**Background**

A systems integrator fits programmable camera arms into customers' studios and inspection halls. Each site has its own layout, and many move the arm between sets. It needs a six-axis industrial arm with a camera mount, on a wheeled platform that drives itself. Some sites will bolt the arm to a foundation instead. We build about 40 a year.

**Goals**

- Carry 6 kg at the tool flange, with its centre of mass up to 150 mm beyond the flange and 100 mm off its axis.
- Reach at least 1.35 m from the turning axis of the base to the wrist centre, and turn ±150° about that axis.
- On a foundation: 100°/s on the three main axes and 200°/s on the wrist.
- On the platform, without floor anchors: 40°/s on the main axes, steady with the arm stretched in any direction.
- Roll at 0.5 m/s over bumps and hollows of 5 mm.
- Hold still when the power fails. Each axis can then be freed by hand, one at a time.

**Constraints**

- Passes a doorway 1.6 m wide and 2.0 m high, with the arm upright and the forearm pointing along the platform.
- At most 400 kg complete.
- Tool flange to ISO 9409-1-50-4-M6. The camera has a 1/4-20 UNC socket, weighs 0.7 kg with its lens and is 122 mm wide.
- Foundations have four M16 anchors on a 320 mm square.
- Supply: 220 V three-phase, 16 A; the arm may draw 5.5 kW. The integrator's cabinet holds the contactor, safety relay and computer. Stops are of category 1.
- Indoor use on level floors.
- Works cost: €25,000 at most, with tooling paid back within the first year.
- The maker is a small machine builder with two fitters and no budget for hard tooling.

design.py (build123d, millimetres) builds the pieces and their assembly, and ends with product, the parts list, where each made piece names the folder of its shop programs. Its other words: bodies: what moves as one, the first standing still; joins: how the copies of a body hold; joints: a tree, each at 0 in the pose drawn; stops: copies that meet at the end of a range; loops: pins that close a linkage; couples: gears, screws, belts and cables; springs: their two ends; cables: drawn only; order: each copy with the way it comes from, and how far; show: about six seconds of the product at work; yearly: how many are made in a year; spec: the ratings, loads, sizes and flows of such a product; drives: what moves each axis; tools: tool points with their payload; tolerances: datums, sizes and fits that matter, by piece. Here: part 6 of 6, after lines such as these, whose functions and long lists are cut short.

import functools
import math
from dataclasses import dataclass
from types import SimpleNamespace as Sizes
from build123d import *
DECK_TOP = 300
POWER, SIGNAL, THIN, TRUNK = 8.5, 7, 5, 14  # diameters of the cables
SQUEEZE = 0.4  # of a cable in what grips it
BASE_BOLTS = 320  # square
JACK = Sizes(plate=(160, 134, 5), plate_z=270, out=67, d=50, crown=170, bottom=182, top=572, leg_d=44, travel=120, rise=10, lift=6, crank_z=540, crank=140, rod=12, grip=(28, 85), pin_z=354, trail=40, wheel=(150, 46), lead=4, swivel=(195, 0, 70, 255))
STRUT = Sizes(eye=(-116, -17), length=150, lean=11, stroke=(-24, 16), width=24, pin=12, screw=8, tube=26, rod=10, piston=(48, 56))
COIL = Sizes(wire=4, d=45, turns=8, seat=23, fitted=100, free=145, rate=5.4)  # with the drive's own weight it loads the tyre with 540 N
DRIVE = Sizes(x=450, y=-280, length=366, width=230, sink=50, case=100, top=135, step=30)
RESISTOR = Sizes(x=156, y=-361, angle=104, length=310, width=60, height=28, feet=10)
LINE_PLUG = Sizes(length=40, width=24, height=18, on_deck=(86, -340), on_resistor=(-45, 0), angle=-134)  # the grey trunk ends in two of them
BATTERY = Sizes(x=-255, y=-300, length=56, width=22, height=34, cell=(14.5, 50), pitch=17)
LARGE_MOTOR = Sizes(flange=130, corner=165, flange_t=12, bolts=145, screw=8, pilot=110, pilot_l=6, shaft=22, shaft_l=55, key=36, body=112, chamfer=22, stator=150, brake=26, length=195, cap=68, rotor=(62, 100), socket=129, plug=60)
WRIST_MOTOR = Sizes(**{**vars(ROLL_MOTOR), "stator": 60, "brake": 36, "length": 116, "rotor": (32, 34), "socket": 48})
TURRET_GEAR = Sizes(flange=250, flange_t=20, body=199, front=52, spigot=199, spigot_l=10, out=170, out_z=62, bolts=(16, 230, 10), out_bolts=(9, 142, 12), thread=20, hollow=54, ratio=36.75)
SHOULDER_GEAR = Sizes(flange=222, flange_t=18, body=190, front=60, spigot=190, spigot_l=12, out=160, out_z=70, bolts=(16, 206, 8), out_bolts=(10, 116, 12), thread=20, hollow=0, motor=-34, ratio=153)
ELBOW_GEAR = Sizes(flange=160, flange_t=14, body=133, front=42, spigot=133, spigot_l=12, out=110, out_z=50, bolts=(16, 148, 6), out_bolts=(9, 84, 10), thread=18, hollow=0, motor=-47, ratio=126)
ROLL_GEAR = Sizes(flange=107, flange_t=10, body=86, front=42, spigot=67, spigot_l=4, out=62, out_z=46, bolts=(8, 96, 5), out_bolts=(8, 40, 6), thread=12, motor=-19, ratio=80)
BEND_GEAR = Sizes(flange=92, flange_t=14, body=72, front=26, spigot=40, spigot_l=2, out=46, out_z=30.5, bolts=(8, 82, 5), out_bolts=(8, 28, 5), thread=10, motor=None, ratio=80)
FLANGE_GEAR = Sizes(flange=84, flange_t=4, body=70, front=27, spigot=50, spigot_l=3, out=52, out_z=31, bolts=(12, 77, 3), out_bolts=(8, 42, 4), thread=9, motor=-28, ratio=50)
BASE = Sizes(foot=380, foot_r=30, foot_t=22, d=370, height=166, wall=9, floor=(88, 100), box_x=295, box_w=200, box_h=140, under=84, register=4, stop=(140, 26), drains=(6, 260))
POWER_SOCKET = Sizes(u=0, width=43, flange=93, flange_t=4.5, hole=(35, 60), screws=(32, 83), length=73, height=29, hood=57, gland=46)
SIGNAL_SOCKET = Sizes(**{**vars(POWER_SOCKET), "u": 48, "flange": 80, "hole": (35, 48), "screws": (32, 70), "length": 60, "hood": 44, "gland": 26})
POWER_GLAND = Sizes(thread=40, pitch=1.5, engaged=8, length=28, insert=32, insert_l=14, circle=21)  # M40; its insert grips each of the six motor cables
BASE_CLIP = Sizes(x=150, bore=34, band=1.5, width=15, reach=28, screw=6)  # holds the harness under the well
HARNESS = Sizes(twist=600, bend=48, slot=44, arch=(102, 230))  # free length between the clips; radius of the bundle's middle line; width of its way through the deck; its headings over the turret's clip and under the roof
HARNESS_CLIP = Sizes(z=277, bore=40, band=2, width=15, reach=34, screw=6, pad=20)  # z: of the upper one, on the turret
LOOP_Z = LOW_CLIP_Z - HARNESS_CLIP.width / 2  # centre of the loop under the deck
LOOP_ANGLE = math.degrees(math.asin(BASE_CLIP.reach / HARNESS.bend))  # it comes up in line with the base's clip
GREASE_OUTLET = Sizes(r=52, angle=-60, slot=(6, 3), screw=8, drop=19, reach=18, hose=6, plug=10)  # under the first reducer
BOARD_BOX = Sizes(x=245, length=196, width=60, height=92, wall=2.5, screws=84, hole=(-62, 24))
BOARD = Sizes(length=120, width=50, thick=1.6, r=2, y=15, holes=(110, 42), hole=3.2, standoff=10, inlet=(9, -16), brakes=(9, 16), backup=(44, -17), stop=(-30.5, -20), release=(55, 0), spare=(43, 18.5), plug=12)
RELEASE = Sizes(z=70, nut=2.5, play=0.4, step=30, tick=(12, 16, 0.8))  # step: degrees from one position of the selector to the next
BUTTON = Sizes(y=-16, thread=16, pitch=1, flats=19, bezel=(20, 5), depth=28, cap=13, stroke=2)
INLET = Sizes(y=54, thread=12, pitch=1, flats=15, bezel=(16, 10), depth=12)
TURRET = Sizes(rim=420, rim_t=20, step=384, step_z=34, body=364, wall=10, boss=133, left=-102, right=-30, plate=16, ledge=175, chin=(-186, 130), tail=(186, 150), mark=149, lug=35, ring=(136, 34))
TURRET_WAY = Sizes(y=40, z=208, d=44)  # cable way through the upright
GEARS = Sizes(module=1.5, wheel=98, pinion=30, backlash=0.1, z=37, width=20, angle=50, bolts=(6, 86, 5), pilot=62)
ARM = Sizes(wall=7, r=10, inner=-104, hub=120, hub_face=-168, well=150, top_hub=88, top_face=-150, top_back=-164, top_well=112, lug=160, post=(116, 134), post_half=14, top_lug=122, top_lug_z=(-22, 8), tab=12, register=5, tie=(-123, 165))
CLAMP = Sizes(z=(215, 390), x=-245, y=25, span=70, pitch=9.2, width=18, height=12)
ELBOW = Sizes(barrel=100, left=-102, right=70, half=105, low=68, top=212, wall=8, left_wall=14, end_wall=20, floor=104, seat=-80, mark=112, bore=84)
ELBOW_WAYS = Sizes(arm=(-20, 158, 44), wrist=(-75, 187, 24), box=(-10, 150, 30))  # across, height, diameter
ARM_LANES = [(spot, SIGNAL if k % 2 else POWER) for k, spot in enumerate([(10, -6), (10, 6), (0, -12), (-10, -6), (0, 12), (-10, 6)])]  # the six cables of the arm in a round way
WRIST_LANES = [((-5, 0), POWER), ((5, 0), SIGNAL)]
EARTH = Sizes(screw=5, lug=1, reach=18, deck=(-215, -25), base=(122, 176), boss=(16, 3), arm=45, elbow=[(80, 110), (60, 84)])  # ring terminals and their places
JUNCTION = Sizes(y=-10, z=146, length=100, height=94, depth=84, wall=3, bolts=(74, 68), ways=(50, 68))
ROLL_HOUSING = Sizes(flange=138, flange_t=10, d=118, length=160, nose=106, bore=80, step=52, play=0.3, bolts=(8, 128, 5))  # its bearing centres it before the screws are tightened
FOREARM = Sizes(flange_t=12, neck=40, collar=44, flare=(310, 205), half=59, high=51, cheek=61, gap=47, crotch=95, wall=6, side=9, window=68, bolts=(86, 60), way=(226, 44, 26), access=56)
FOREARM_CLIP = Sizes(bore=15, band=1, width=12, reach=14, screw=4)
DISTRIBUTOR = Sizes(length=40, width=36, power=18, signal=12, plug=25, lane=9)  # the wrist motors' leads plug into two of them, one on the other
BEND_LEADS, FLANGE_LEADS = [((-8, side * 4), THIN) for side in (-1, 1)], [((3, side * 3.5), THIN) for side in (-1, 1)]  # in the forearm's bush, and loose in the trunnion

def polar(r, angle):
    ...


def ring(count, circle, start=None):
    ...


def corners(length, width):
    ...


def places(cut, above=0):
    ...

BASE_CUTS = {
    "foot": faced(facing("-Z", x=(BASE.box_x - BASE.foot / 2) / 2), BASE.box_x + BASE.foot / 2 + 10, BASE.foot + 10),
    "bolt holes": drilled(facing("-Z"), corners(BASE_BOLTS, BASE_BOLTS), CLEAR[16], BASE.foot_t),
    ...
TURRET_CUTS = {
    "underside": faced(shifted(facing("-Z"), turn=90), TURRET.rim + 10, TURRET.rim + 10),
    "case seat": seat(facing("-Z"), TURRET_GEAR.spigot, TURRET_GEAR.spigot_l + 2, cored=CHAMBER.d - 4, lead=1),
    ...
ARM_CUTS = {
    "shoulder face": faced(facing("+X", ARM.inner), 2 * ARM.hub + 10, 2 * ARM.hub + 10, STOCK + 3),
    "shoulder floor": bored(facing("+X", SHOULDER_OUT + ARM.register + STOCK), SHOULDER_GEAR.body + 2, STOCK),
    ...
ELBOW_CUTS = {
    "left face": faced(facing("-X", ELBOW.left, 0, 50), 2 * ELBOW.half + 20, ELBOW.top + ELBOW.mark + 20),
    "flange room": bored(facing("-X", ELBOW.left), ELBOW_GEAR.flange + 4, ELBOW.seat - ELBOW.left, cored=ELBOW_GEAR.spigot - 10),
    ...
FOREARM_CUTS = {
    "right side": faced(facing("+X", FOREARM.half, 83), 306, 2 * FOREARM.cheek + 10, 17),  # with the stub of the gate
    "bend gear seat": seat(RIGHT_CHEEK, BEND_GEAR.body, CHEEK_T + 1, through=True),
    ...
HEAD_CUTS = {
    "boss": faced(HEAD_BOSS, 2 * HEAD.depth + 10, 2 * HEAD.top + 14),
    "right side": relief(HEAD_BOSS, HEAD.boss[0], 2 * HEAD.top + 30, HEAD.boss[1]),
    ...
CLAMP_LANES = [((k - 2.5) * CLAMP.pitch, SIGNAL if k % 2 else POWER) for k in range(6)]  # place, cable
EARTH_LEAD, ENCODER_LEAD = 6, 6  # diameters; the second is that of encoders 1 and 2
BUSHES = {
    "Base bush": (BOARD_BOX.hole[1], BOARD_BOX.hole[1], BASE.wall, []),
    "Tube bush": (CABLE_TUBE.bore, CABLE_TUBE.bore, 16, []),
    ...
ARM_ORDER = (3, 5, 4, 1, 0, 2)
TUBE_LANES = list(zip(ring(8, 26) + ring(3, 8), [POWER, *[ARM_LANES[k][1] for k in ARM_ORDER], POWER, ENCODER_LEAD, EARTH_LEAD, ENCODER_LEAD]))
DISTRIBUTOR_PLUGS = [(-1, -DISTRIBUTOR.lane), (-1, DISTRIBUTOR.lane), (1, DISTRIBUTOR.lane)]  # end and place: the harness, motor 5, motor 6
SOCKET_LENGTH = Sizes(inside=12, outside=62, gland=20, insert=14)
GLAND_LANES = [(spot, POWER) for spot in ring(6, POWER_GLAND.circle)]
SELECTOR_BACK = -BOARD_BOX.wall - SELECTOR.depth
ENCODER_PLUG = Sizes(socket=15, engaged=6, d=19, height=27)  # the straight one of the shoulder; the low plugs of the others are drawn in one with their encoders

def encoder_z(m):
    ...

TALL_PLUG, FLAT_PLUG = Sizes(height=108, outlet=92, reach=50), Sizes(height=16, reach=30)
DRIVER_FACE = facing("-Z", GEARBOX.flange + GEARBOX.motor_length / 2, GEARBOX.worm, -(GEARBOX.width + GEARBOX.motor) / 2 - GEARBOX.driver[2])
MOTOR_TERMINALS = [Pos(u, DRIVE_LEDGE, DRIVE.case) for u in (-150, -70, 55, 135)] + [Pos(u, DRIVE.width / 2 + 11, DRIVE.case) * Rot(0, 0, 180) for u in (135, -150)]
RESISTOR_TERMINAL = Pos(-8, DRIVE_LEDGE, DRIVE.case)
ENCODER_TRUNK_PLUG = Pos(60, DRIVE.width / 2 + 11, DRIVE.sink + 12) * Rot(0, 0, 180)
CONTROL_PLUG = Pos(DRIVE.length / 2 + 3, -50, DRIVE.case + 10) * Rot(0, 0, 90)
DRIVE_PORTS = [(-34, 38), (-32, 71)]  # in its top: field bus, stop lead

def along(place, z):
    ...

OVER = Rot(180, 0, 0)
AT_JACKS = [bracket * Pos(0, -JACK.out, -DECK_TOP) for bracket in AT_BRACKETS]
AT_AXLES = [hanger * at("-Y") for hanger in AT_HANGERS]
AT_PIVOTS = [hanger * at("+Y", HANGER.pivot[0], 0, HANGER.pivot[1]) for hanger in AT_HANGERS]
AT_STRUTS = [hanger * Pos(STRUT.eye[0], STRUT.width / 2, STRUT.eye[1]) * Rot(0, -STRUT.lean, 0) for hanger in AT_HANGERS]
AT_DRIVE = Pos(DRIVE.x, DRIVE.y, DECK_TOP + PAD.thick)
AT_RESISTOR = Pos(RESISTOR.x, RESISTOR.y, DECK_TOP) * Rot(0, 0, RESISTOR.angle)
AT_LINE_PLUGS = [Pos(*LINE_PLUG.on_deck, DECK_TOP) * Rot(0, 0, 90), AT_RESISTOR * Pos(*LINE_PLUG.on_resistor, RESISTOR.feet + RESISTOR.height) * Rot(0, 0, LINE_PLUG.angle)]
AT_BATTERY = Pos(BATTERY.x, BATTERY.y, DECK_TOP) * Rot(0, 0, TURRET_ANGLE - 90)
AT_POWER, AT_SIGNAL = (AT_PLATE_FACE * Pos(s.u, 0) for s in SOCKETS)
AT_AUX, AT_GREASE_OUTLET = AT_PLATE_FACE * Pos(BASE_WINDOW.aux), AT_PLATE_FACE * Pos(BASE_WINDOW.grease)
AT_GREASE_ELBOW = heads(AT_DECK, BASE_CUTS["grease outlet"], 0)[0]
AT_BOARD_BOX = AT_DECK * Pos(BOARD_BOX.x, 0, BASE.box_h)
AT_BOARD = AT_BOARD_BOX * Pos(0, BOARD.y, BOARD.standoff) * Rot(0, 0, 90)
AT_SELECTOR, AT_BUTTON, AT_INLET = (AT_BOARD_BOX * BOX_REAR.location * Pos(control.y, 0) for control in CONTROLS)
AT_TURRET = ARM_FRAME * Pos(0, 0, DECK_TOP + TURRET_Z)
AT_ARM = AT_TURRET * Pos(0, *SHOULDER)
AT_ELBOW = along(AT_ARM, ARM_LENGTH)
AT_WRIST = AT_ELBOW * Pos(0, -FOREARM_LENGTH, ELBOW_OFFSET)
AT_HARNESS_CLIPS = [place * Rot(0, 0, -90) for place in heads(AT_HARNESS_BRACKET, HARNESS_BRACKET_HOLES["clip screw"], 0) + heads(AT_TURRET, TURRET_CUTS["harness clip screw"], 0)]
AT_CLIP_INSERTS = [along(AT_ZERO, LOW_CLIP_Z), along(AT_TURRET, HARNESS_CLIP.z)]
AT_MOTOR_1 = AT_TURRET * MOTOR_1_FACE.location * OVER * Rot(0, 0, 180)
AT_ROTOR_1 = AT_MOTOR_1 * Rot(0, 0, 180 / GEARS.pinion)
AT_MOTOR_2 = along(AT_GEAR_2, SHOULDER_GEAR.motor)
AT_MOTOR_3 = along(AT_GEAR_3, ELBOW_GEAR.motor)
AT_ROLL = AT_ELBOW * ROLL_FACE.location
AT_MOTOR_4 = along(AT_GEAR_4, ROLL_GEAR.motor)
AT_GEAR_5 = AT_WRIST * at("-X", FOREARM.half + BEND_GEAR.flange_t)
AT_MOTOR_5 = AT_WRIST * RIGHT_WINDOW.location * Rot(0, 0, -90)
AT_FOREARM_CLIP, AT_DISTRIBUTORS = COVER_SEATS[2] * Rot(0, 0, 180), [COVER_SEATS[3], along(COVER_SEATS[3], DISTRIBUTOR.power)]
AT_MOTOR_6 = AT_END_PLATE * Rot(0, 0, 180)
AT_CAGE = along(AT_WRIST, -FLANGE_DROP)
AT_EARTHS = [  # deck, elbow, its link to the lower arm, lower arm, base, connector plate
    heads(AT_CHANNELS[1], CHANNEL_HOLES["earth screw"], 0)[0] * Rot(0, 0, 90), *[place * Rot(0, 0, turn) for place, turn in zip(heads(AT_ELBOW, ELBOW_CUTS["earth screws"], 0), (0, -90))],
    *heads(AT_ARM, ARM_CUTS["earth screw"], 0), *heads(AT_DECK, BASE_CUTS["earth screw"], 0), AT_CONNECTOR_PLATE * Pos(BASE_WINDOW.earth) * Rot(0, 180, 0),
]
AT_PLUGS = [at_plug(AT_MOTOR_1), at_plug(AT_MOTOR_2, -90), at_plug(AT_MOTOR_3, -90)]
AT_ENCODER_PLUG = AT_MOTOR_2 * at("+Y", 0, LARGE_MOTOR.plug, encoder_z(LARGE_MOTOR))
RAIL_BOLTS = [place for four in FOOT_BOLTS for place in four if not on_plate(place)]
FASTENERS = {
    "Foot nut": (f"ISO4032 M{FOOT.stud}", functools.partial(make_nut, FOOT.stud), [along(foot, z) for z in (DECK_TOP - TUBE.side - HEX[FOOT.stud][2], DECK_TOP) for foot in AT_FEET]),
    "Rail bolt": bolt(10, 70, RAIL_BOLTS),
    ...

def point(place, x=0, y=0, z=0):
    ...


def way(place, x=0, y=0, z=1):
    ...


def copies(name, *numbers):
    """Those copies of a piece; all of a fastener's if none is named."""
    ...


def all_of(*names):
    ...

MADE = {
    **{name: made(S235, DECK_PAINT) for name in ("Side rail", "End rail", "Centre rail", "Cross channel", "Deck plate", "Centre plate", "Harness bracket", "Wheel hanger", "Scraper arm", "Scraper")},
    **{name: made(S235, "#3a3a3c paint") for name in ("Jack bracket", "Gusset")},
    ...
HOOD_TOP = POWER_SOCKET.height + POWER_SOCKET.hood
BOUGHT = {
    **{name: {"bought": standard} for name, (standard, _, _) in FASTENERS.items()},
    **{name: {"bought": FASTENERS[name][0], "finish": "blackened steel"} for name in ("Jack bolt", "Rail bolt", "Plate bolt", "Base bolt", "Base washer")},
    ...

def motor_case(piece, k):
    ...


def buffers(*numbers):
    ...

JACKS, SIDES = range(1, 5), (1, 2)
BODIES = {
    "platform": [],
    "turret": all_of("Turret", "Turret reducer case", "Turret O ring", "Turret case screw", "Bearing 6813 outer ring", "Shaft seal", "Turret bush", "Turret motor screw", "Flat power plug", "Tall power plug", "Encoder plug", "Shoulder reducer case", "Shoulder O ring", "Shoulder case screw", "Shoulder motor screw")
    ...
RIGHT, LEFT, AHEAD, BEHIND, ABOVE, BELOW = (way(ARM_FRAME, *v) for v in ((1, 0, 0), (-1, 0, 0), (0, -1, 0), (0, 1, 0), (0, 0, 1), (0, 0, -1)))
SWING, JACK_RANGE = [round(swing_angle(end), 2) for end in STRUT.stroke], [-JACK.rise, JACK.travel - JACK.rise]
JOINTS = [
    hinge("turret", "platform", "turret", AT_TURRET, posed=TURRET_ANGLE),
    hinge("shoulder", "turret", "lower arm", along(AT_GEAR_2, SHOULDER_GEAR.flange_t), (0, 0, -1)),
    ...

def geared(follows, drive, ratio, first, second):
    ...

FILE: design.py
COUPLES = [
    geared("centre gear", "turret", -TURRET_GEAR.ratio, "Turret reducer sleeve", "Turret reducer carrier"),
    {"follows": "turret rotor", "drive": "centre gear", "ratio": -GEARS.wheel / GEARS.pinion, "between": ["Pinion-1", "Centre gear-1"]},
    geared("shoulder rotor", "shoulder", SHOULDER_GEAR.ratio, "Shoulder reducer input gear", "Shoulder reducer carrier"),
    geared("elbow rotor", "elbow", -ELBOW_GEAR.ratio, "Elbow reducer input gear", "Elbow reducer carrier"),
    geared("roll rotor", "roll", -ROLL_GEAR.ratio, "Roll wave generator", "Roll flexspline"),
    geared("bend input", "bend", -BEND_GEAR.ratio, "Bend wave generator", "Bend flexspline"),
    {"follows": "bend rotor", "drive": "bend input", "between": ["Pulley-1", "Pulley-2"], "belt": "Belt-1"},
    geared("flange rotor", "flange", -FLANGE_GEAR.ratio, "Flange wave generator", "Flange flexspline"),
    *[{"follows": f"jack crank {k}", "drive": f"jack {k}", "ratio": 360 / JACK.lead, "between": [f"Jack crank-{k}", f"Jack leg-{k}"], "unit": True} for k in JACKS],
]


def drive(joint, motor, k, rated, peak, speed):
    return {"joint": joint, "by": [f"{motor} stator-{k}", f"{motor} rotor-{k}"], "rated": rated, "peak": peak, "speed": speed, "brake": True}


# Ratings: the lesser of the reducer's own and of the motor's torque times ratio and efficiency. Axes 1 to 3 keep their rated torque up to 2000 rpm of the motor, and 1.5 kW beyond
DRIVES = [
    drive("turret", "Main motor", 1, 690, 2000, 120),
    drive("shoulder", "Main motor", 2, 780, 1960, 110),
    drive("elbow", "Main motor", 3, 410, 1020, 130),
    drive("roll", "Roll motor", 1, 63, 137, 220),
    drive("bend", "Wrist motor", 1, 34, 74, 220),
    drive("flange", "Wrist motor", 2, 16, 34, 350),
    *[{"joint": f"drive wheel {k}", "by": [f"Wheel gear motor-{k}", f"Wheel gear motor output-{k}"], "rated": 42, "peak": 90, "speed": 360} for k in SIDES],
]

BAY_PLATES = {1: (2, 2), 2: (1, 1), 3: (2, 1), 4: (1, 2)}  # deck plate: its end, its side
JOINS = [
    # MIG fillet welds
    *[[f"{name}-{k}", f"Side rail-{side}", "weld"] for name in ("End rail", "Cross channel") for k in SIDES for side in SIDES],
    *[[f"Centre rail-{k}", f"{name}-{k}", "weld"] for name in ("End rail", "Cross channel") for k in SIDES],
    *[[f"Deck plate-{k}", other, "weld"] for k, (end, side) in BAY_PLATES.items() for other in (f"End rail-{end}", f"Cross channel-{end}", f"Centre rail-{end}", f"Side rail-{side}")],
    *[["Centre plate-1", f"Cross channel-{k}", "weld"] for k in SIDES], ["Harness bracket-1", "Centre plate-1", "weld"],
    *[[f"Gusset-{k}", f"Jack bracket-{k}", "weld"] for k in JACKS],
    *[[f"Scraper arm-{k}", f"{name}-{k}", "weld"] for name in ("Wheel hanger", "Scraper") for k in SIDES],
    ["Drive pad-1", "Deck plate-3", "rests"], ["Servo drive-1", "Drive pad-1", "rests"], ["Braking resistor-1", "Cross channel-2", "rests"], ["Braking resistor-1", "Side rail-1", "rests"], ["Battery holder-1", "Deck plate-2", "rests"],
    ["Line plug-1", "Centre plate-1", "rests"], ["Line plug-2", "Braking resistor-1", "rests"],
    *[[f"Axle key-{k}", f"Wheel axle-{(k + 1) // 2}", "press"] for k in JACKS],
    *[[f"Main motor key-{k}", f"Main motor rotor-{k}", "press"] for k in (1, 2, 3)],
    ["Small motor key-1", "Roll motor rotor-1", "press"], ["Small motor key-2", "Wrist motor rotor-1", "press"], ["Small motor key-3", "Wrist motor rotor-2", "press"], ["Bend gear key-1", "Bend wave generator-1", "press"],
    ["Shaft seal-1", "Turret-1", "press"], ["Grommet-1", "Elbow cover-1", "snap"], ["Blanking plug-1", "Forearm-1", "press"],
    *[[f"{name}-1", f"{piece}-1", "press"] for name, piece in zip(BUSHES, ("Base", "Cable tube", "Turret", "Elbow housing", "Forearm", "Trunnion", "Centre plate"))], ["Tube bush-2", "Cable tube-1", "press"],
    *[[f"Harness clip-{k}", f"Harness clip insert-{k}", "clamp"] for k in (1, 2)],
    *[[f"Pivot bush-{k}", f"Pivot block-{(k + 1) // 2}", "press"] for k in JACKS],
    # The reducers' own bearings locate each axis, so the outer rings of these three slide in their seats
    ["Bearing 6813 inner ring-1", "Centre gear-1", "press"], ["Bearing 6813 inner ring-2", "Roll hub-1", "press"], ["Bearing 6811 inner ring-1", "Trunnion-1", "press"],
    ["End plate dowel-1", "End plate-1", "press"], ["End plate dowel-2", "End plate-1", "press"], ["Tool pin-1", "Tool flange-1", "press"], ["Head dowel-1", "Wrist head-1", "press"],
    ["Forearm dowel-1", "Roll hub-1", "press"], ["Selector knob-1", "Axis selector spindle-1", "press"],
]


def put(names, side=None, travel=60, **more):
    return {"put": [names] if isinstance(names, str) else names, **({"from": side, "travel": travel} if side else {}), **more}


def screwed(name, *numbers, travel=None):
    """Each of these fasteners comes along its own axis; those that point the same way go in one step."""
    steps = {}
    for copy in copies(name, *numbers):
        steps.setdefault(tuple(way(FASTENERS[name][2][int(copy.rpartition("-")[2]) - 1])), []).append(copy)
    length = FASTENERS[name][0].rpartition("x")[2]
    return [put(names, list(side), travel or (int(length) if length.isdigit() else 20) + 30) for side, names in steps.items()]


def aside(name, steps, side, travel):
    """A group that is built aside, and then put on."""
    return [{"group": name, "steps": steps}, put(f"@{name}", side, travel)]


def keyed_motor(piece, k, key, place, *plugs):
    return [put([*motor_case(piece, k), f"{piece} rotor-{k}", *plugs]), put(key, way(place, 1, 0, 0), 20)]


def geared_motor(axis, k, place, *plugs):
    """A main motor, with its reducer's input gear bolted on."""
    return [*keyed_motor("Main motor", k, f"Main motor key-{k}", place, *plugs), put(f"{axis} reducer input gear-1", LEFT, 70), *screwed("Draw bolt", k - 1)]


def wheel_steps(k):
    axle = AT_AXLES[k - 1]
    out, inward, inner, outer = way(axle), way(axle, 0, 0, -1), 2 * k, 2 * k - 1
    return [
        put(f"Wheel hanger-{k}"), put(f"Scraper arm-{k}", out), put(f"Scraper-{k}", out),
        put([f"Wheel gear motor-{k}", f"Wheel gear motor output-{k}"], inward, 120), *screwed("Gear motor screw", *range(4 * k - 3, 4 * k + 1)),
        *aside(f"axle {k}", [put(f"Wheel axle-{k}"), put(copies("Axle key", outer, inner), way(axle, 1, 0, 0), 20)], out, 120),
        put([f"Drive wheel-{k}", f"Drive tyre-{k}"], out, 70), put(f"End washer-{outer}", out, 20), put(f"End washer-{inner}", inward, 20), *screwed("Axle screw", outer, inner),
        put(f"Pivot pin-{k}", inward, 20), *screwed("Pivot bolt", k),
        *aside(f"pivot block {k}", [put(f"Pivot block-{k}"), put(f"Pivot bush-{outer}", out, 30), put(f"Pivot bush-{inner}", inward, 30)], inward, 120), put(f"End washer-{5 + k}", inward, 20), *screwed("Pivot screw", k),
        put([f"Strut {part}-{k}" for part in ("body", "rod", "spring")] + copies("Strut sleeve", outer, inner), inward, 120), *screwed("Strut screw", outer), put(f"Strut block-{k}", inward, 60), *screwed("Strut screw", inner),
    ]


def earth_steps(k):
    return [put(f"Ring terminal-{k}", way(AT_EARTHS[k - 1]), 20), *screwed("Earth screw", k)]


def clip_steps(k):
    return [*aside(f"harness clip {k}", [put(f"Harness clip insert-{k}"), put(f"Harness clip-{k}", ABOVE, 20)], way(AT_HARNESS_CLIPS[k - 1]), 20), *screwed("Harness clip screw", k)]


def bearing(size, k):
    return [f"Bearing {size} {side} ring-{k}" for side in ("outer", "inner")]


def parts(prefix, *names):
    return [f"{prefix} {name}-1" for name in names]


CYCLOIDAL, WAVE = ("reducer case", "reducer carrier"), ("circular spline", "flexspline", "wave generator")
PLATFORM_STEPS = [
    put("Side rail-1"), put(copies("End rail", 1, 2) + copies("Cross channel", 1, 2), ABOVE), put("Side rail-2", [0, 1, 0]), put(copies("Centre rail", 1, 2), ABOVE), put(copies("Deck plate", *JACKS) + ["Centre plate-1"], ABOVE),
    put("Harness bracket-1", BELOW, 40), put("Deck bush-1", ABOVE, 20),
    put(copies("Rail sleeve", *range(1, len(RAIL_BOLTS) + 1)) + copies("Foot sleeve", *JACKS), ABOVE),
    *[step for k in JACKS for step in aside(f"foot {k}", [put([f"Levelling foot-{k}", f"Foot pad-{k}"]), put(f"Foot nut-{k}", ABOVE, 100)], BELOW, 100)],
    put(copies("Foot nut", 5, 6, 7, 8), ABOVE, 40),
    *[step for k in JACKS for step in aside(f"bracket {k}", [put(f"Jack bracket-{k}"), put(f"Gusset-{k}", ABOVE, 100)], ABOVE, 40)],
    *screwed("Rail bolt"), *screwed("Rail nut"), *screwed("Plate bolt"), *screwed("Plate nut"),
    *[put([f"Jack {part}-{k}" for part in ("body", "leg", "fork", "wheel", "crank", "grip")], way(AT_JACKS[k - 1], 0, -1, 0), 120) for k in JACKS],
    *screwed("Jack bolt"), *screwed("Jack nut"),
    *[step for k in SIDES for step in aside(f"wheel drive {k}", wheel_steps(k), BELOW, 100)],
    *screwed("Hanger washer"), *screwed("Hanger bolt"),
]
TURRET_STEPS = [
    put("Turret-1"), put("Shaft seal-1", BELOW, 100), put("Turret bush-1", LEFT, 30), *screwed("Drain plug", 1, 2, 3),
    *aside("turret reducer", [put(parts("Turret", "reducer case", "reducer carrier", "reducer sleeve")), put("Turret O ring-1", ABOVE, 20), put("Centre gear-1", ABOVE), *screwed("Centre gear screw"), put(bearing(6813, 1), ABOVE, 20)], BELOW, 90),
    *screwed("Turret case screw"), put(buffers(1), BELOW, 30), *screwed("Buffer screw", 1),
]
BASE_STEPS = [
    put("Base-1"), put("Base bush-1", ABOVE, 20), put("Carrier O ring-1", ABOVE, 80), *aside("turret", TURRET_STEPS, ABOVE, 100), *screwed("Turret carrier screw", travel=140),
    put("Face O ring-1", BELOW, 100), *aside("cable tube", [put("Cable tube-1"), put("Tube bush-1", ABOVE, 20), put("Tube bush-2", BELOW, 20)], BELOW, 300), *screwed("Cable tube screw", travel=120),
    put("Grease elbow-1", BELOW, 100), put("Base clip-1", BELOW, 100), *screwed("Base clip screw", travel=110),
]
ELBOW_STEPS = [
    put("Elbow housing-1"), put("Elbow bush-1", AHEAD, 30), *screwed("Drain plug", 4), *aside("elbow reducer", [put(parts("Elbow", *CYCLOIDAL)), put("Elbow O ring-1", RIGHT, 20)], LEFT, 80), *screwed("Elbow case screw"),
    put("Motor O ring-3", RIGHT, 120), *aside("elbow motor", [*geared_motor("Elbow", 3, AT_MOTOR_3), put("Flat power plug-2", ABOVE, 20)], RIGHT, 220), *screwed("Elbow motor screw", travel=210),
    put(buffers(4), LEFT, 30), put(buffers(5), LEFT, 30), *screwed("Buffer screw", 4, 5),
]
ROLL_STEPS = [
    put("Roll motor plate-1", AHEAD, 20), put(parts("Roll", *WAVE), AHEAD), *screwed("Roll gear screw"),
    *aside("roll motor", keyed_motor("Roll motor", 1, "Small motor key-1", AT_MOTOR_4), BEHIND, 260), *screwed("Roll motor screw", travel=230), *screwed("Wave generator screw", 1, travel=70),
    put("Roll housing-1", AHEAD, 80), *aside("roll hub", [put("Roll hub-1"), put(bearing(6813, 2), BEHIND, 110), put("Forearm dowel-1", AHEAD, 20)], AHEAD, 120),
    *screwed("Roll hub screw", travel=140), *screwed("Roll hub plug", travel=130),
    *[put(f"Roll housing screw-{k + 1}", path=[way(place, z=30), [round(v, 2) for v in Vector(point(place)) - Vector(point(AT_ROLL, z=ROLL_HOUSING.flange_t))]]) for k, place in enumerate(FASTENERS["Roll housing screw"][2])],
]
FLANGE_STEPS = [
    put("End plate-1"), put(copies("End plate dowel"), ABOVE, 20), *screwed("End plate plug"),
    *aside("flange motor", keyed_motor("Wrist motor", 2, "Small motor key-3", AT_MOTOR_6), ABOVE, 50), *screwed("Flange motor screw", travel=130),
    put(parts("Flange", *WAVE), BELOW), *screwed("Flange gear screw"), *screwed("Wave generator screw", 2, travel=60),
    *aside("tool flange", [put("Tool flange-1"), *screwed("Tool pin")], BELOW, 20), *screwed("Tool flange screw"), put("Zero tab-1", BEHIND, 20), *screwed("Zero tab screw"),
]

WRIST_STEPS = [
    put("Forearm-1"), put("Forearm bush-1", LEFT, 20), put("Blanking plug-1", AHEAD, 180),
    *aside("wrist head", [put("Wrist head-1"), put("Head dowel-1", RIGHT, 20)], AHEAD, 120),
    *aside("bend gear", [put(parts("Bend", *WAVE)), put("Bend gear key-1", way(AT_GEAR_5, 1, 0, 0), 20)], RIGHT, 40), *screwed("Bend gear screw"), *screwed("Head screw", travel=130),
    *aside("trunnion", [put("Trunnion-1"), put(bearing(6811, 1), LEFT, 20), put("Trunnion bush-1", LEFT, 30)], LEFT, 40), *screwed("Trunnion screw"), put("Bearing cap-1", LEFT, 20), *screwed("Bearing cap screw"),
    *aside("flange drive", FLANGE_STEPS, BELOW, 140), *screwed("End plate screw", travel=110),
    *aside("bend motor", [*keyed_motor("Wrist motor", 1, "Small motor key-2", AT_MOTOR_5), put("Wrist motor plate-1", RIGHT, 40), *screwed("Bend motor screw", travel=130), put("Pulley-1", RIGHT, 20), *screwed("Pulley screw", 1)], RIGHT, 140),
    *screwed("Motor plate washer"), *screwed("Motor plate screw"), put("Pulley-2", RIGHT, 20), *screwed("Pulley screw", 2),
    put("Belt-1", in_place="wound"),  # an endless belt: it goes on with the second pulley, and the motor plate is then slid back to tension it
    put("Belt cover-1", RIGHT, 50), *screwed("Belt cover screw", travel=60),
    put("Forearm cover-1", LEFT, 20), *screwed("Forearm cover screw"), put("Forearm clip-1", LEFT, 20), *screwed("Forearm clip screw"),
    put("Power distributor-1", LEFT, 20), put("Signal distributor-1", LEFT, 20), *screwed("Distributor screw"),
]
BOX_STEPS = [
    put("Board box-1"), put(all_of("Axis selector", "Axis selector spindle"), path=[[-22, 0, 0], [0, 0, -100]]), put("Selector nut-1", [1, 0, 0], 30), put("Selector knob-1", [1, 0, 0], 20),
    put(all_of("Release button", "Release button cap"), [1, 0, 0], 40), put("Release inlet-1", [1, 0, 0], 20), *[put(f"{name} nut-1", path=[[-c.depth, 0, 0], [0, 0, -100]]) for name, c in (("Button", BUTTON), ("Inlet", INLET))],
]
PLATE_STEPS = [
    put("Connector plate-1"), put(["Base connector-1", "Grease outlet-1"], [1, 0, 0], 30), *[put(parts(name, "socket", "hood"), [1, 0, 0], 30) for name in ("Power", "Signal")], *screwed("Socket screw", travel=130),
    put(all_of("Power gland", "Power gland insert"), [1, 0, 0], 20), *earth_steps(6),
]
ORDER = [
    *PLATFORM_STEPS,
    *aside("base", BASE_STEPS, ABOVE, 40), *[put(f"{name}-{k + 1}", path=[[0, 0, 70], [x, y, 0]]) for name in ("Base washer", "Base bolt") for k, (x, y) in enumerate(corners(BASE_BOLTS, BASE_BOLTS))], *screwed("Base nut"),
    *clip_steps(2), *clip_steps(1),
    put("Motor O ring-1", ABOVE, 300),
    *aside("turret motor", [*keyed_motor("Main motor", 1, "Main motor key-1", AT_ROTOR_1), put("Pinion-1", BELOW), put("End washer-5", BELOW, 20), *screwed("Pinion screw, thread lock"), put("Flat power plug-1", way(AT_PLUGS[0]), 20)], ABOVE, 480),
    *screwed("Turret motor screw", travel=220),
    *aside("shoulder reducer", [put(parts("Shoulder", *CYCLOIDAL)), put("Shoulder O ring-1", RIGHT, 20)], LEFT, 80), *screwed("Shoulder case screw"),
    put("Motor O ring-2", RIGHT, 250), *aside("shoulder motor", geared_motor("Shoulder", 2, AT_MOTOR_2, "Encoder plug-1"), RIGHT, 340), *screwed("Shoulder motor screw", travel=220), put("Tall power plug-1", ABOVE, 20),
    put(buffers(2), LEFT, 30), put(buffers(3), LEFT, 30), *screwed("Buffer screw", 2, 3),
    *aside("lower arm", [put("Lower arm-1"), put(copies("Face O ring", 2, 3), RIGHT)], LEFT, 60), *screwed("Shoulder carrier washer", travel=100), *screwed("Shoulder carrier screw", travel=100),
    *aside("elbow", ELBOW_STEPS, RIGHT, 60), *screwed("Elbow carrier washer"), *screwed("Elbow carrier screw"), *screwed("Grease plug"),
    *ROLL_STEPS, *aside("wrist", WRIST_STEPS, AHEAD, 30), *screwed("Forearm screw", travel=40),
    *aside("connector plate", PLATE_STEPS, [1, 0, 0], 40), *screwed("Connector plate screw"),
    put(copies("Standoff", *JACKS), ABOVE, 20), put("Brake board-1", ABOVE, 20), *screwed("Board screw"), *aside("board box", BOX_STEPS, ABOVE, 100), *screwed("Board box screw"),
    put(copies("Cable clamp", 1, 2), LEFT, 20), *screwed("Clamp screw"),
    put("Junction box-1", RIGHT, 20), *screwed("Junction box screw", travel=110), put("Elbow cover-1", BEHIND, 20), put("Grommet-1", BEHIND, 20), *screwed("Elbow cover screw"),
    *[step for k in range(1, 6) for step in earth_steps(k)],
    put("Camera cage-1", BELOW, 20), *screwed("Cage washer"), *screwed("Cage screw"), put(["Camera-1", "Lens-1"], AHEAD, 100), put("Tripod screw-1", BELOW, 30),
    put("Drive pad-1", ABOVE, 30), put([*all_of("Servo drive", "Resistor terminal", "Drive encoder plug", "Drive control plug"), *copies("Drive terminal", *range(1, 7))], ABOVE, 100), put("Braking resistor-1", ABOVE, 40), put(["Battery holder-1", *copies("Battery cell", 1, 2, 3)], ABOVE, 40),
    put(copies("Line plug", 1, 2), ABOVE, 40),
]


def via(body, frame):
    """Points on that body, in that frame: x, y, z and, where a wall or plug sets it, the direction."""
    return lambda x, y, z, heading=None: (body, Vector(point(frame, x, y, z)), heading and Vector(way(frame, *heading)))


def cable(d, *stops, finish="black rubber"):
    spots, through = [spot for _, spot, _ in stops], []
    for k, (body, spot, heading) in enumerate(stops):
        heading = heading or sum(((b - a).normalized() for a, b in zip(spots[max(k - 1, 0):k + 1], spots[max(k, 1):k + 2])), Vector())
        through.append([body, [round(v, 2) for v in spot], [round(v, 4) for v in heading.normalized()]])
    return {"d": d, "finish": finish, "through": through}


deck, turret, arm, elbow = via("platform", Pos()), via("turret", AT_TURRET), via("lower arm", AT_ARM), via("elbow", AT_ELBOW)
forearm, head = via("forearm", AT_WRIST), via("head", AT_WRIST)
PX, NX, PY, NY, PZ, NZ = (1, 0, 0), (-1, 0, 0), (0, 1, 0), (0, -1, 0), (0, 0, 1), (0, 0, -1)
power_socket, signal_socket, aux_socket = (via("platform", place) for place in (AT_POWER, AT_SIGNAL, AT_AUX))
board_box, selector, button, inlet = (via("platform", place) for place in (AT_BOARD_BOX, AT_SELECTOR, AT_BUTTON, AT_INLET))
INSIDE = -SOCKET_LENGTH.inside


def bundle(place, *runs):
    """Places along a bundle's middle line, which follows their z. A run is a straight length, and the heading that it then bends to."""
    found = [place]
    for straight, heading in runs:
        start = along(found[-1], straight)
        ahead = Plane(start).z_dir
        about, angle = ahead.cross(Vector(heading)).normalized(), ahead.get_angle(Vector(heading))
        centre = start.position + about.cross(ahead) * HARNESS.bend
        found += [Location(centre, about, angle * k / 2) * Pos(-centre) * start for k in range(0 if straight else 1, 3)]
    return found


# Beyond its two clips the harness lies still: below in a loop that comes up into the base, above in an arch down to the turret's bush
BASE_CLIP_Z = DECK_TOP + BASE.floor[0] - BASE_CLIP.band - BASE_CLIP.bore / 2
LOOP = bundle(along(AT_CLIP_INSERTS[0], HARNESS_CLIP.width / 2) * OVER, (HARNESS_CLIP.width, polar(1, LOOP_ANGLE)), (0, PZ), (BASE_CLIP_Z - HARNESS.bend - LOOP_Z, PX))
ARCH_Z = HARNESS_CLIP.z + HARNESS_CLIP.width / 2
ARCH = bundle(Pos(0, 0, ARCH_Z), (0, polar(1, HARNESS.arch[0])), (0, NZ), (ARCH_Z - HARNESS.bend - TURRET_WAY.z, polar(1, HARNESS.arch[1])), (0, NX))


def up_the_base(lane, socket):
    """From a socket through the base's clip and round the loop, then from clip to clip up axis 1, loose in its tube."""
    (u, v), _ = TUBE_LANES[lane]
    _, y, z = point(LOOP[-1], u, -v)
    return [
        socket(y - LOOP[-1].position.Y, z - BASE_CLIP_Z, INSIDE, NZ), deck(BASE_CLIP.x, y, z, (-1, 0, 0.07)), *[via("platform", place)(u, -v, 0, NZ) for place in LOOP[::-1]],
        turret(u, v, ARCH_Z - HARNESS_CLIP.width, PZ), turret(u, v, ARCH_Z, PZ),
    ]


def out_of_the_turret(lane, u, v):
    """Along the arch, in which a cable moves over from its place in the clip to that in the bush."""
    y, z = TURRET_WAY.y + u, TURRET_WAY.z + v
    start, end = Vector(TUBE_LANES[lane][0]), Plane(ARCH[-1]).to_local_coords(Vector(ARCH[-1].position.X, y, z))
    arch = [via("turret", AT_TURRET * place)(*(start + (end - start) * k / (len(ARCH) - 2)), PZ) for k, place in enumerate(ARCH[1:-1], 1)]
    return [*arch, *[turret(TURRET.left + x, y, z, NX) for x in (8, -4)]]


def up_the_arm(k):
    """Through the turret's upright, down in a slack loop, up the outside of the lower arm and into the elbow."""
    ((u, v), d), side, fan = ARM_LANES[k], CLAMP_LANES[k][0], (0, 8, 22, 46, 58, 84)[k]
    (way_x, way_z, _), lane = ELBOW_WAYS.arm, 1 + ARM_ORDER.index(k)
    return [
        *up_the_base(lane, signal_socket if k % 2 else power_socket), *out_of_the_turret(lane, u, v),
        turret(-190 + fan / 5, 25 + side, 192 + v / 2), turret(-275 + fan * 0.8, -20 + side, 134 + 5 * (k % 3)), turret(-314 + fan, -48 + side, 210), arm(-292 + fan / 2, 85 + side, 50),
        *[arm(CLAMP.x - (d - SQUEEZE) / 2, CLAMP.y + side, z, PZ) for z in CLAMP.z], arm(-246 + v / 3, 58 + side, 555), arm(-212 + v / 2, 100 + side / 1.2, 690),
        elbow(-176 + v / 2, 160 + u, 70 - v / 2), elbow(-122 + v / 2, 232 + u, 146 - v), elbow(-48 + u, 208 + u / 2, 162 - v), *[elbow(way_x + u, ELBOW.half + y, way_z - v, NY) for y in (6, -4)],
    ]


def distributor(k, plug, outward=1):
    """The end of a plug on the power distributor (0) or the signal one (1)."""
    (end, v), thick = DISTRIBUTOR_PLUGS[plug], (DISTRIBUTOR.power, DISTRIBUTOR.signal)[k]
    return via("forearm", AT_DISTRIBUTORS[k])(end * (DISTRIBUTOR.length / 2 + DISTRIBUTOR.plug), v, thick / 2, (end * outward, 0, 0))


def to_the_wrist(k):
    """Out of the elbow's front, slack under the roll housing, and through the clip to a distributor; 490 are free, to wind round the housing."""
    (x, z, _), ((step, _), d) = ELBOW_WAYS.wrist, WRIST_LANES[k]
    clip = via("forearm", AT_FOREARM_CLIP)(0, FOREARM_CLIP.reach, FOREARM_CLIP.band + (FOREARM_CLIP.bore - (d - SQUEEZE) / 2 if k else (d - SQUEEZE) / 2), NX)
    return [
        elbow(-56 + step, 20, 168 + step), *[elbow(x + step, y - ELBOW.half, z, NY) for y in (14, -4)], elbow(x + step - 2, -140, z - 12), elbow(-70 + step, -175, 90), elbow(-26 + step, -228, 12),
        forearm(-24 + step, 310, -138), forearm(-62 + step, 250, -70), clip, distributor(k, 0, -1),
    ]


def to_motor_5(k):
    (u, z), _ = BEND_LEADS[k]
    y = FOREARM.way[0] - u
    return [distributor(k, 1), forearm(-FOREARM.half - 22, y - 18, z, PY), *[forearm(x - FOREARM.half, y, z, PX) for x in (-4, 6)]]


def to_motor_6(k, loop, inside, outlet):
    """In a long loop beside the left cheek, and loose through the trunnion. 370 are free between plug and motor, laid untwisted with the wrist straight: axis 5 twists them 330 degrees a metre at most."""
    (u, z), _ = FLANGE_LEADS[k]
    return [distributor(k, 2), *[forearm(*p) for p in loop], head(-FOREARM.half - 3, -u, z, PX), *[head(*p) for p in inside], plug_end("head", AT_MOTOR_6, WRIST_MOTOR, outlet, 1)]


def from_the_drive(place, u=0, outward=1):
    return via("platform", AT_DRIVE * place)(u, -11, 8, (0, -outward, 0))


def into_the_hood(socket, s):
    end = s.height + s.hood + SOCKET_LENGTH.gland
    return [socket(0, 0, end + 25, NZ), socket(0, 0, end, NZ)]


def through_the_gland(k):
    return [power_socket(*GLAND_LANES[k][0], z, NZ) for z in (HOOD_TOP + POWER_GLAND.length + 4, POWER_SOCKET.height + SOCKET_LENGTH.insert)]


def motor_cable(k):
    """From a terminal of the drive to the power hood; the four from its front go round its right end."""
    a, b = corners(POWER + 1, POWER + 1)[k % 4]
    x = point(AT_DRIVE * MOTOR_TERMINALS[k])[0]
    front = [deck(x + 36, -436 + a, 408 + b), *([deck(x + 120, -444 + a, 384 + b)] if k < 2 else []), deck(648 + a, -424 + a, 428 + b), deck(668 + a, -350, 468 + b), deck(612 + a, -262 + a, 476 + b), deck(540 + a, -160, 470 + b), deck(515 + a, -50, 408 + b)]
    back = [[deck(566, -84, 420), deck(505, -14, 384)], [deck(345, -108, 442), deck(445, -86, 420), deck(480, -36, 386)]]
    return cable(POWER, from_the_drive(MOTOR_TERMINALS[k]), *(front if k < 4 else back[k - 4]), *through_the_gland(k))


def to_the_board(plug, socket, k):
    """From a socket up through the top of the base's rear box to a plug on the board."""
    (du, dv), start, (plug_x, plug_y, z) = ring(4, 11)[k], socket(0, 6, INSIDE, NZ), point(AT_BOARD, *plug, BOARD.thick + BOARD.plug)
    x, y, top = BOARD_BOX.x + du, BOARD_BOX.hole[0] + dv, DECK_TOP + BASE.box_h
    return [
        start, deck(x - 4, (start[1].Y + 3 * y) / 4, top - 42), deck(x, y, top - 12, PZ), deck(x, y, top + 4, PZ),
        deck(x, y, top + 24, PZ), deck((x + plug_x) / 2, (y + plug_y) / 2, top + 52, (plug_x - x, plug_y - y, 0)), deck(plug_x, plug_y, z, NZ),
    ]


def on_the_board(plug, v=0):
    return via("platform", AT_BOARD)(plug[0], plug[1] + v, BOARD.thick + BOARD.plug, NZ)


def line_plug(k, end, v=0, heading=1):
    return via("platform", AT_LINE_PLUGS[k - 1])(end * LINE_PLUG.length / 2, v, LINE_PLUG.height / 2, (heading, 0, 0))


def lug(body, k, outward=-1):
    return via(body, AT_EARTHS[k - 1])(0, EARTH.reach, 3.6, (0, outward, 0))


def driver(k):
    return via(f"swing arm {k}", AT_AXLES[k - 1] * DRIVER_FACE.location)(0, 0, 0, NZ)


def port(k):
    return via("platform", AT_DRIVE)(*DRIVE_PORTS[k], DRIVE.top + 4, PZ)


def plug_end(body, motor, m, z, side=0):
    """A lead goes into a motor's power or encoder plug from the side, or straight in if no side is given."""
    return via(body, motor)(side * 9, m.plug - 1 if side else m.plug, z, (-side, 0, 0) if side else NY)


DRIVE_RIGHT = DRIVE.x + DRIVE.length / 2 - 8
JUNCTION_X = [ELBOW.right + w for w in JUNCTION.ways]
PLUG_1, PLUG_2, PLUG_3 = (via(body, plug) for body, plug in zip(("turret", "turret", "elbow"), AT_PLUGS))
FLAT_OUTLET = (0, FLAT_PLUG.reach, FLAT_PLUG.height / 2 + 0.5, NY)

# Supply rails
#   220 V AC three-phase, 16 A: from the cabinet's breaker and contactor, by the supply lead to the servo drive.
#   310 V DC, the drive's own bus: six bridges (8 A, 25 A peak, on axes 1 to 3; 3 A, 9 A peak, on 4 to 6); the braking resistor hangs on a terminal of its own by the two white leads.
#   24 V DC, 6 A: from the cabinet's supply, which lies ahead of the contactor and stays on in a stop, by the control lead to the drive's logic;
#     4 A of it from the drive's control plug, by the grey trunk and the round base socket to the brake board, where it is fused.
#   24 V DC, 1 A, only while a brake is released with the mains off: from a battery at the release inlet, through a fuse and a diode of the board.
#   5 V DC, 1 A: from the drive's encoder plug to the six encoders, by the signal trunk.
#   3.6 V DC, 1 mA: from the battery pack, by its lead, the grey trunk and the board's diode to the encoders' turn counters.
# Stop
#   The stop button, at the cabinet, makes a stop of category 1: the drive first brakes the axes on a ramp (stop lead).
#   After 1 s the safety relay opens the contactor, both safe-torque-off inputs and, by the relay lead, relay K1 of the board, which cuts the brakes' supply.
#   K1's break contact is dry: both its ends go back to the safety relay, in its reset loop. A safe limit that trips makes the same stop.
# Brake release by hand
#   One contact of the button feeds the brakes past K1, from the 24 V or the inlet; the other closes the way of the one brake that the selector picks. The link is held up first: it falls. A label beside the button says so.
# Loads
#   Motors 1 to 6: the drive's bridges 1 to 6, a terminal and a cable each, the power socket (18 poles and earth), and on by a power cable each (one for 5 and 6 as far as their distributor).
#   Brakes 1 to 6 (0.6 A on axes 1 to 3, 0.3 A on 4 to 6): K1 and switches Q1 to Q6 of the brake board, set by the drive's brake outputs; two cores of each power cable, which pass by the socket to the board.
#   Encoders 1 to 6: the drive's encoder inputs, the signal trunk, the signal socket (four poles each), a signal cable each (one for 5 and 6 as far as their distributor).
#   Wheel motors: drivers and encoders of their own; one lead each from the drive's right end, with supply, bus and stop pair. They run only while the arm stands.
#   Earth: from the supply lead to the drive; from there to the deck, the base, the resistor's case and the power socket; from that to the connector plate, each motor's case, the elbow and the lower arm. The resistor's core is not drawn
#   The camera runs on its own battery and is released by radio. There is no fan.
# The arm's cables and its earth lead are robot cables, rated for a torsion of 360 degrees a metre each way. The cables are screened, with thin-walled cores: 4 x 1 + 2 x 0.34 on axes 1 to 3, 4 x 0.5 + 2 x 0.25 on axis 4,
# 7 x 0.5 + 4 x 0.25 to the distributor, and 4 x 0.34 + 2 x 0.14 in the wrist motors' own leads. They are pulled before the plugs of motors 1 to 4 are wired on
CABLES = [
    # motors 1 and 2
    cable(POWER, *up_the_base(0, power_socket), turret(23, 48, 324, (0.25, 1, -0.1)), turret(48, 143, 314, (0.25, 1, -0.1)), *[turret(59, 178, z, NZ) for z in (274, 191)], turret(34, 148, 152, (-5, -6, 0)), PLUG_1(*FLAT_OUTLET)),
    cable(ENCODER_LEAD, *up_the_base(8, signal_socket), turret(22, 32, 333, (0.5, 1, 0.1)), turret(16, 111, 328, (-0.8, 1, -0.1)), turret(-4, 129, 303, NZ), plug_end("turret", AT_MOTOR_1, LARGE_MOTOR, encoder_z(LARGE_MOTOR))),
    cable(POWER, *up_the_base(7, power_socket), turret(44, -22, 340), turret(78, -34, 400), PLUG_2(0, TALL_PLUG.reach, TALL_PLUG.outlet - 4, NY)),
    cable(ENCODER_LEAD, *up_the_base(10, signal_socket), turret(30, -1, 312, PX), turret(60, -16, 280, (0.1, -0.5, -1)), turret(85, -85, 200), turret(205, -150, 166), turret(260, -150, 272), turret(240, -150, 400), turret(182, -150, 450), via("turret", AT_ENCODER_PLUG)(0, 0, ENCODER_PLUG.height, NZ)),
    # motor 3, by way of the junction box
    cable(POWER, *up_the_arm(0), elbow(34, 46, 160), elbow(ELBOW.right - 4, ELBOW_WAYS.box[0] + 5, ELBOW_WAYS.box[1] + 3, (1, -0.5, 0)), elbow(JUNCTION_X[0], JUNCTION.y + JUNCTION.length / 2, JUNCTION.z - 14, PY), elbow(110, 72, 100), PLUG_3(*FLAT_OUTLET)),
    cable(SIGNAL, *up_the_arm(1), elbow(30, 46, 146), elbow(ELBOW.right - 4, ELBOW_WAYS.box[0] - 1, ELBOW_WAYS.box[1] - 6, (1, -0.6, 0)), elbow(JUNCTION_X[1], JUNCTION.y + 4, JUNCTION.z - JUNCTION.height / 2, (0.35, 0.1, -1)), plug_end("elbow", AT_MOTOR_3, LARGE_MOTOR, encoder_z(LARGE_MOTOR))),
    # motor 4
    cable(POWER, *up_the_arm(2), elbow(-26, 30, 179), elbow(-8, -24, 175, (0.6, -1, 0))),
    cable(SIGNAL, *up_the_arm(3), elbow(-2, 39, 172, (0.4, -1, 0))),
    # motors 5 and 6
    cable(POWER, *up_the_arm(4), *to_the_wrist(0)),
    cable(SIGNAL, *up_the_arm(5), *to_the_wrist(1)),
    cable(THIN, *to_motor_5(0), forearm(-12, 226, -3), plug_end("forearm", AT_MOTOR_5, WRIST_MOTOR, -WRIST_MOTOR.socket)),
    cable(THIN, *to_motor_5(1), forearm(-35, 214, 2, NY), plug_end("forearm", AT_MOTOR_5, WRIST_MOTOR, encoder_z(WRIST_MOTOR))),
    cable(THIN, *to_motor_6(0, [(-78, -49, -52), (-98, -76, -44), (-106, -72, -10), (-108, -24, -4)], [(-38, 9, -3), (-21, 31, -22)], -WRIST_MOTOR.socket)),
    cable(THIN, *to_motor_6(1, [(-74, -57, -41), (-86, -88, -15), (-96, -79, 6), (-96, -34, 15)], [(-38, 6, 5), (-22, 31, 29)], encoder_z(WRIST_MOTOR))),
    # earth leads: one hangs free in front of the lower arm and ends on the elbow, from where one goes back to the lower arm; deck, base and connector plate have their own
    cable(
        EARTH_LEAD, *up_the_base(9, power_socket), *out_of_the_turret(9, 0, 0), turret(-190, -30, 196), turret(-228, -190, 150), turret(-222, -270, 66), turret(-180, -300, 140),
        arm(-156, -146, -20), arm(-138, -140, 225), arm(-127, -140, 465), elbow(-114, -140, 10), elbow(-112, -105, 100), elbow(-112, -20, 146), elbow(-112, 62, 160), elbow(-106, 112, 176), elbow(-86, 114, 160), lug("elbow", 2),
    ),
    cable(THIN, lug("lower arm", 4, 1), arm(-250, -20, 490), arm(-244, 20, 570), arm(-206, 66, 700), elbow(-176, 136, 62), elbow(-140, 150, 92), elbow(-104, 116, 86), lug("elbow", 3)),
    cable(EARTH_LEAD, deck(DRIVE.x - DRIVE.length / 2 + 8, -268, 358, NX), deck(222, -278, 342), deck(190, -264, 312), lug("platform", 1)),
    cable(EARTH_LEAD, deck(330, DRIVE.y + DRIVE.width / 2 - 2, 350, PY), deck(328, -112, 334), deck(325, -50, 305, PY), deck(322, 100, 305, PY), deck(260, 205, 305), deck(170, 250, 308), deck(126, 226, 324), lug("platform", 5)),
    cable(4, power_socket(-10, 24, INSIDE, NZ), power_socket(-22, 24, -34), power_socket(-34, 22, -18), lug("platform", 6)),
    # brake board: supply and commands, brake outputs, encoder backup, stop
    cable(6, *to_the_board(BOARD.inlet, aux_socket, 0)), cable(6, *to_the_board(BOARD.brakes, power_socket, 1)), cable(THIN, *to_the_board(BOARD.backup, signal_socket, 2)), cable(4, *to_the_board(BOARD.stop, aux_socket, 3)),
    # brake release: six brakes to the selector, its wiper to the button, the button's supply and return, and the inlet
    cable(THIN, selector(5, 0, SELECTOR_BACK, NZ), board_box(-13, 40, 62), on_the_board(BOARD.release, 3)),
    cable(2, selector(-7, 0, SELECTOR_BACK, NZ), board_box(-9, 1, RELEASE.z, NY), button(3, 0, -BUTTON.depth, PZ)),
    cable(4, button(-3, 0, -BUTTON.depth, NZ), board_box(-20, -6, 60), board_box(-14, 40, 56), on_the_board(BOARD.release, -6)),
    cable(4, inlet(0, 0, -INLET.depth, NZ), on_the_board(BOARD.spare)),
    # the hose from the first reducer's grease outlet
    cable(GREASE_OUTLET.hose, via("platform", AT_GREASE_ELBOW)(GREASE_OUTLET.reach, 0, GREASE_OUTLET.drop, PX), via("platform", AT_GREASE_OUTLET)(0, 0, INSIDE, PZ), finish="#e8e6dc plastic"),
    # from the drive to the base: six motor cables, the signal trunk and the grey trunk
    *[motor_cable(k) for k in range(len(MOTOR_TERMINALS))],
    cable(12, from_the_drive(ENCODER_TRUNK_PLUG), deck(530, -50, 366), deck(505, 34, 368), *into_the_hood(signal_socket, SIGNAL_SOCKET)),
    cable(
        TRUNK, from_the_drive(CONTROL_PLUG), deck(700, -370, 440), deck(662, -450, 446), deck(560, -464, 452), deck(478, -472, 436), deck(450, -512, 350), deck(446, -515, 205), deck(370, -535, 124), deck(225, -545, 160), deck(128, -522, 268),
        deck(92, -470, 311), line_plug(1, -1, 3), finish="#555b70 plastic",
    ),
    cable(POWER, line_plug(1, 1), deck(78, -262, 326), deck(120, -205, 368), deck(245, -160, 372), deck(360, -139, 383), deck(406, -93, 382), aux_socket(0, 0, SOCKET_LENGTH.outside, NZ)),
    # relay lead: the coil and break contact of K1 leave the trunk at the line plugs, for the cabinet's safety relay
    cable(3, line_plug(1, -1, -8, -1), deck(104, -384, 324), line_plug(2, -1)),
    cable(6, line_plug(2, 1), deck(240, -436, 346), deck(350, -432, 336), deck(440, -418, 340), deck(520, -412, 370), deck(620, -410, 372), deck(672, -398, 310), deck(684, -420, 110), deck(770, -446, 3, PX), deck(830, -446, 3)),
    # battery lead, with its spare length coiled on the deck
    cable(
        8, via("platform", AT_BATTERY)(BATTERY.length / 2, 0, 12, PX), deck(-150, -345, 314), deck(-51, -378, 305), deck(38, -344, 305), deck(66, -262, 305), deck(20, -204, 305), deck(-74, -202, 305), deck(-158, -262, 313),
        deck(-122, -335, 321), deck(-40, -366, 314), deck(30, -405, 305), deck(68, -470, 306), deck(120, -520, 272), deck(225, -560, 250), deck(330, -500, 300), deck(450, -448, 350), deck(590, -436, 360), deck(668, -410, 384), deck(DRIVE_RIGHT, -378, 400, NX),
    ),
    # braking resistor
    *[cable(4, via("platform", AT_RESISTOR)(-RESISTOR.length / 2, side * 8, 22, NX), deck(250 - side * 8, -535, 330), deck(345 - side * 6, -478, 400), deck(428 - side * 6, -426, 446), from_the_drive(RESISTOR_TERMINAL, -side * 4, -1), finish="#f0f0ec plastic") for side in (-1, 1)],
    # wheel motors
    cable(8, deck(DRIVE_RIGHT, -300, 390, PX), deck(672, -300, 330), deck(630, -305, 228), deck(420, -280, 185), deck(220, -235, 165), deck(128, -265, 152), driver(1)),
    cable(8, deck(DRIVE_RIGHT, -220, 390, PX), deck(672, -200, 330), deck(610, -120, 232), deck(200, 120, 228), deck(-40, 200, 190), deck(-108, 262, 156), driver(2)),
    # to the cabinet: control lead, supply lead, stop lead and field bus
    cable(6, deck(DRIVE_RIGHT, -260, 390, PX), deck(692, -258, 315), deck(696, -230, 90), deck(735, -280, 3), deck(830, -370, 3)),
    cable(12, deck(DRIVE_RIGHT, -350, 390, PX), deck(690, -330, 310), deck(682, -260, 90), deck(720, -300, 6), deck(830, -386, 6)),
    cable(THIN, port(1), deck(438, -216, 490), deck(540, -280, 492), deck(660, -318, 486), deck(715, -345, 340), deck(700, -325, 100), deck(760, -366, 4), deck(830, -404, 4)),
    cable(
        THIN, port(0), deck(432, -234, 522), deck(520, -290, 502), deck(610, -400, 484), deck(650, -466, 420), deck(644, -504, 300), deck(700, -470, 245), deck(740, -440, 330), deck(706, -418, 385), deck(690, -400, 250),
        deck(740, -400, 30), deck(830, -420, 3), finish="#2c4fb0 plastic",
    ),
]


def gauged(table, name, **band):
    cut = table[name]
    return [{"at": point(place, z=-min(cut.depth / 2, 4)), "d": cut.size, **band} for place in places(cut)]


def drawing(table, datum, face, seats, holes=None, in_line=None):
    """Datums are a seat and the face beside it (so far out and in); further seats (H7) and holes have their zones of position.
    A seat under in_line also runs true to its partner of the same set-up."""
    place, r = places(table[datum])[0], table[datum].size / 2
    features = gauged(table, datum, size="H7")
    partners = {name: {"coaxial": zone, "to": gauged(table, partner)[0]} for name, (partner, zone) in (in_line or {}).items()}
    features += [feature for name, zone in seats.items() for feature in gauged(table, name, size="H7", position=zone, **partners.get(name, {}))]
    features += [feature for name, zone in (holes or {}).items() for feature in gauged(table, name, position=zone)]
    return {"general": "ISO 2768-mK", "datums": [point(place, r + face[0], 0, -face[1]), point(place, r, 0, -2)], "features": features}

# Zones under 0.1 lie only between seats of one set-up, as a motor's and its reducer's; what is left of the axes' squareness is calibrated
TOLERANCES = {
    "Base": drawing(BASE_CUTS, "carrier register", (-3, BASE.register), {"cable tube bore": 0.05}),
    "Turret": drawing(TURRET_CUTS, "shoulder seat", (4, 0), {"motor 2 seat": 0.03, "case seat": 0.2, "bearing seat": 0.2, "motor 1 seat": 0.2}, in_line={"bearing seat": ("case seat", 0.05)}),
    "Lower arm": drawing(ARM_CUTS, "shoulder register", (-3, ARM.register), {"elbow register": 0.1}),
    "Elbow housing": drawing(ELBOW_CUTS, "case seat", (3, 0), {"motor seat": 0.03}),
    "Forearm": drawing(FOREARM_CUTS, "bend gear seat", (15, 0), {"bearing seat": 0.1, "register": 0.1}, {"flange dowel": 0.1, "bearing cap screws": 0.2, "cover screws": 0.2, "belt cover screws": 0.2}),
    "Wrist head": drawing(HEAD_CUTS, "output register", (3, 0), {"trunnion bore": 0.1}, {"trunnion screws": 0.2, "dowels": 0.1}),
}

product = {
    "name": "Six-axis camera robot arm on a wheeled platform",
    "yearly": 40,
    "pieces": {**{name: {"folder": name.lower().replace(" ", "_"), **piece} for name, piece in MADE.items()}, **BOUGHT},
    "bodies": BODIES,
    "joins": JOINS,
    "joints": JOINTS,
    "stops": [{"joint": f"jack {k}", "at": end, "between": [f"Jack leg-{k}", f"Jack body-{k}"]} for k in JACKS for end in JACK_RANGE]
    + [{"joint": "release button", "at": end, "between": ["Release button cap-1", "Release button-1"]} for end in (0, BUTTON.stroke)]
    + [{"joint": f"{joint} {k}", "at": end, "between": [f"Strut body-{k}", f"Strut rod-{k}"]} for k in SIDES for joint, ends in (("swing arm", SWING), ("strut", STRUT.stroke)) for end in ends],
    "loops": [{"between": [f"strut body {k}", f"swing arm {k}"], "at": point(AT_STRUTS[k - 1]), "axis": way(AT_PIVOTS[k - 1])} for k in SIDES],
    "springs": [{"copy": f"Strut spring-{k}", "from": [f"strut body {k}", point(AT_STRUTS[k - 1], z=COIL.seat)], "to": [f"strut rod {k}", point(AT_STRUTS[k - 1], z=COIL.seat + COIL.fitted)]} for k in SIDES],
    "couples": COUPLES,
    "drives": DRIVES,
    "tools": [{"on": "Tool flange-1", "at": point(AT_CAGE), "payload_kg": 6}],
    "cables": CABLES,
    "order": ORDER,
    "tolerances": TOLERANCES,
    "show": [
        {"move": {"turret": -70, "shoulder": 25, "elbow": -15, "bend": -10, "flange": -70}, "seconds": 1.6},
        {"move": {"turret": -110, "shoulder": 50, "elbow": 5, "roll": 30, "bend": -70, "flange": -120}, "seconds": 1.4},
        {"move": {"turret": 30, "shoulder": -20, "elbow": -25, "roll": -45, "bend": 20, "flange": 100}, "seconds": 2},
        {"move": {"turret": 0, "shoulder": 0, "elbow": 0, "roll": 0, "bend": 0, "flange": 0}, "seconds": 1.2},
    ],
    "spec": {"grams": 330000, "volts": 220, "watts": 5500, "mates": [["Tool flange-1", "PCD 50"]]},
}
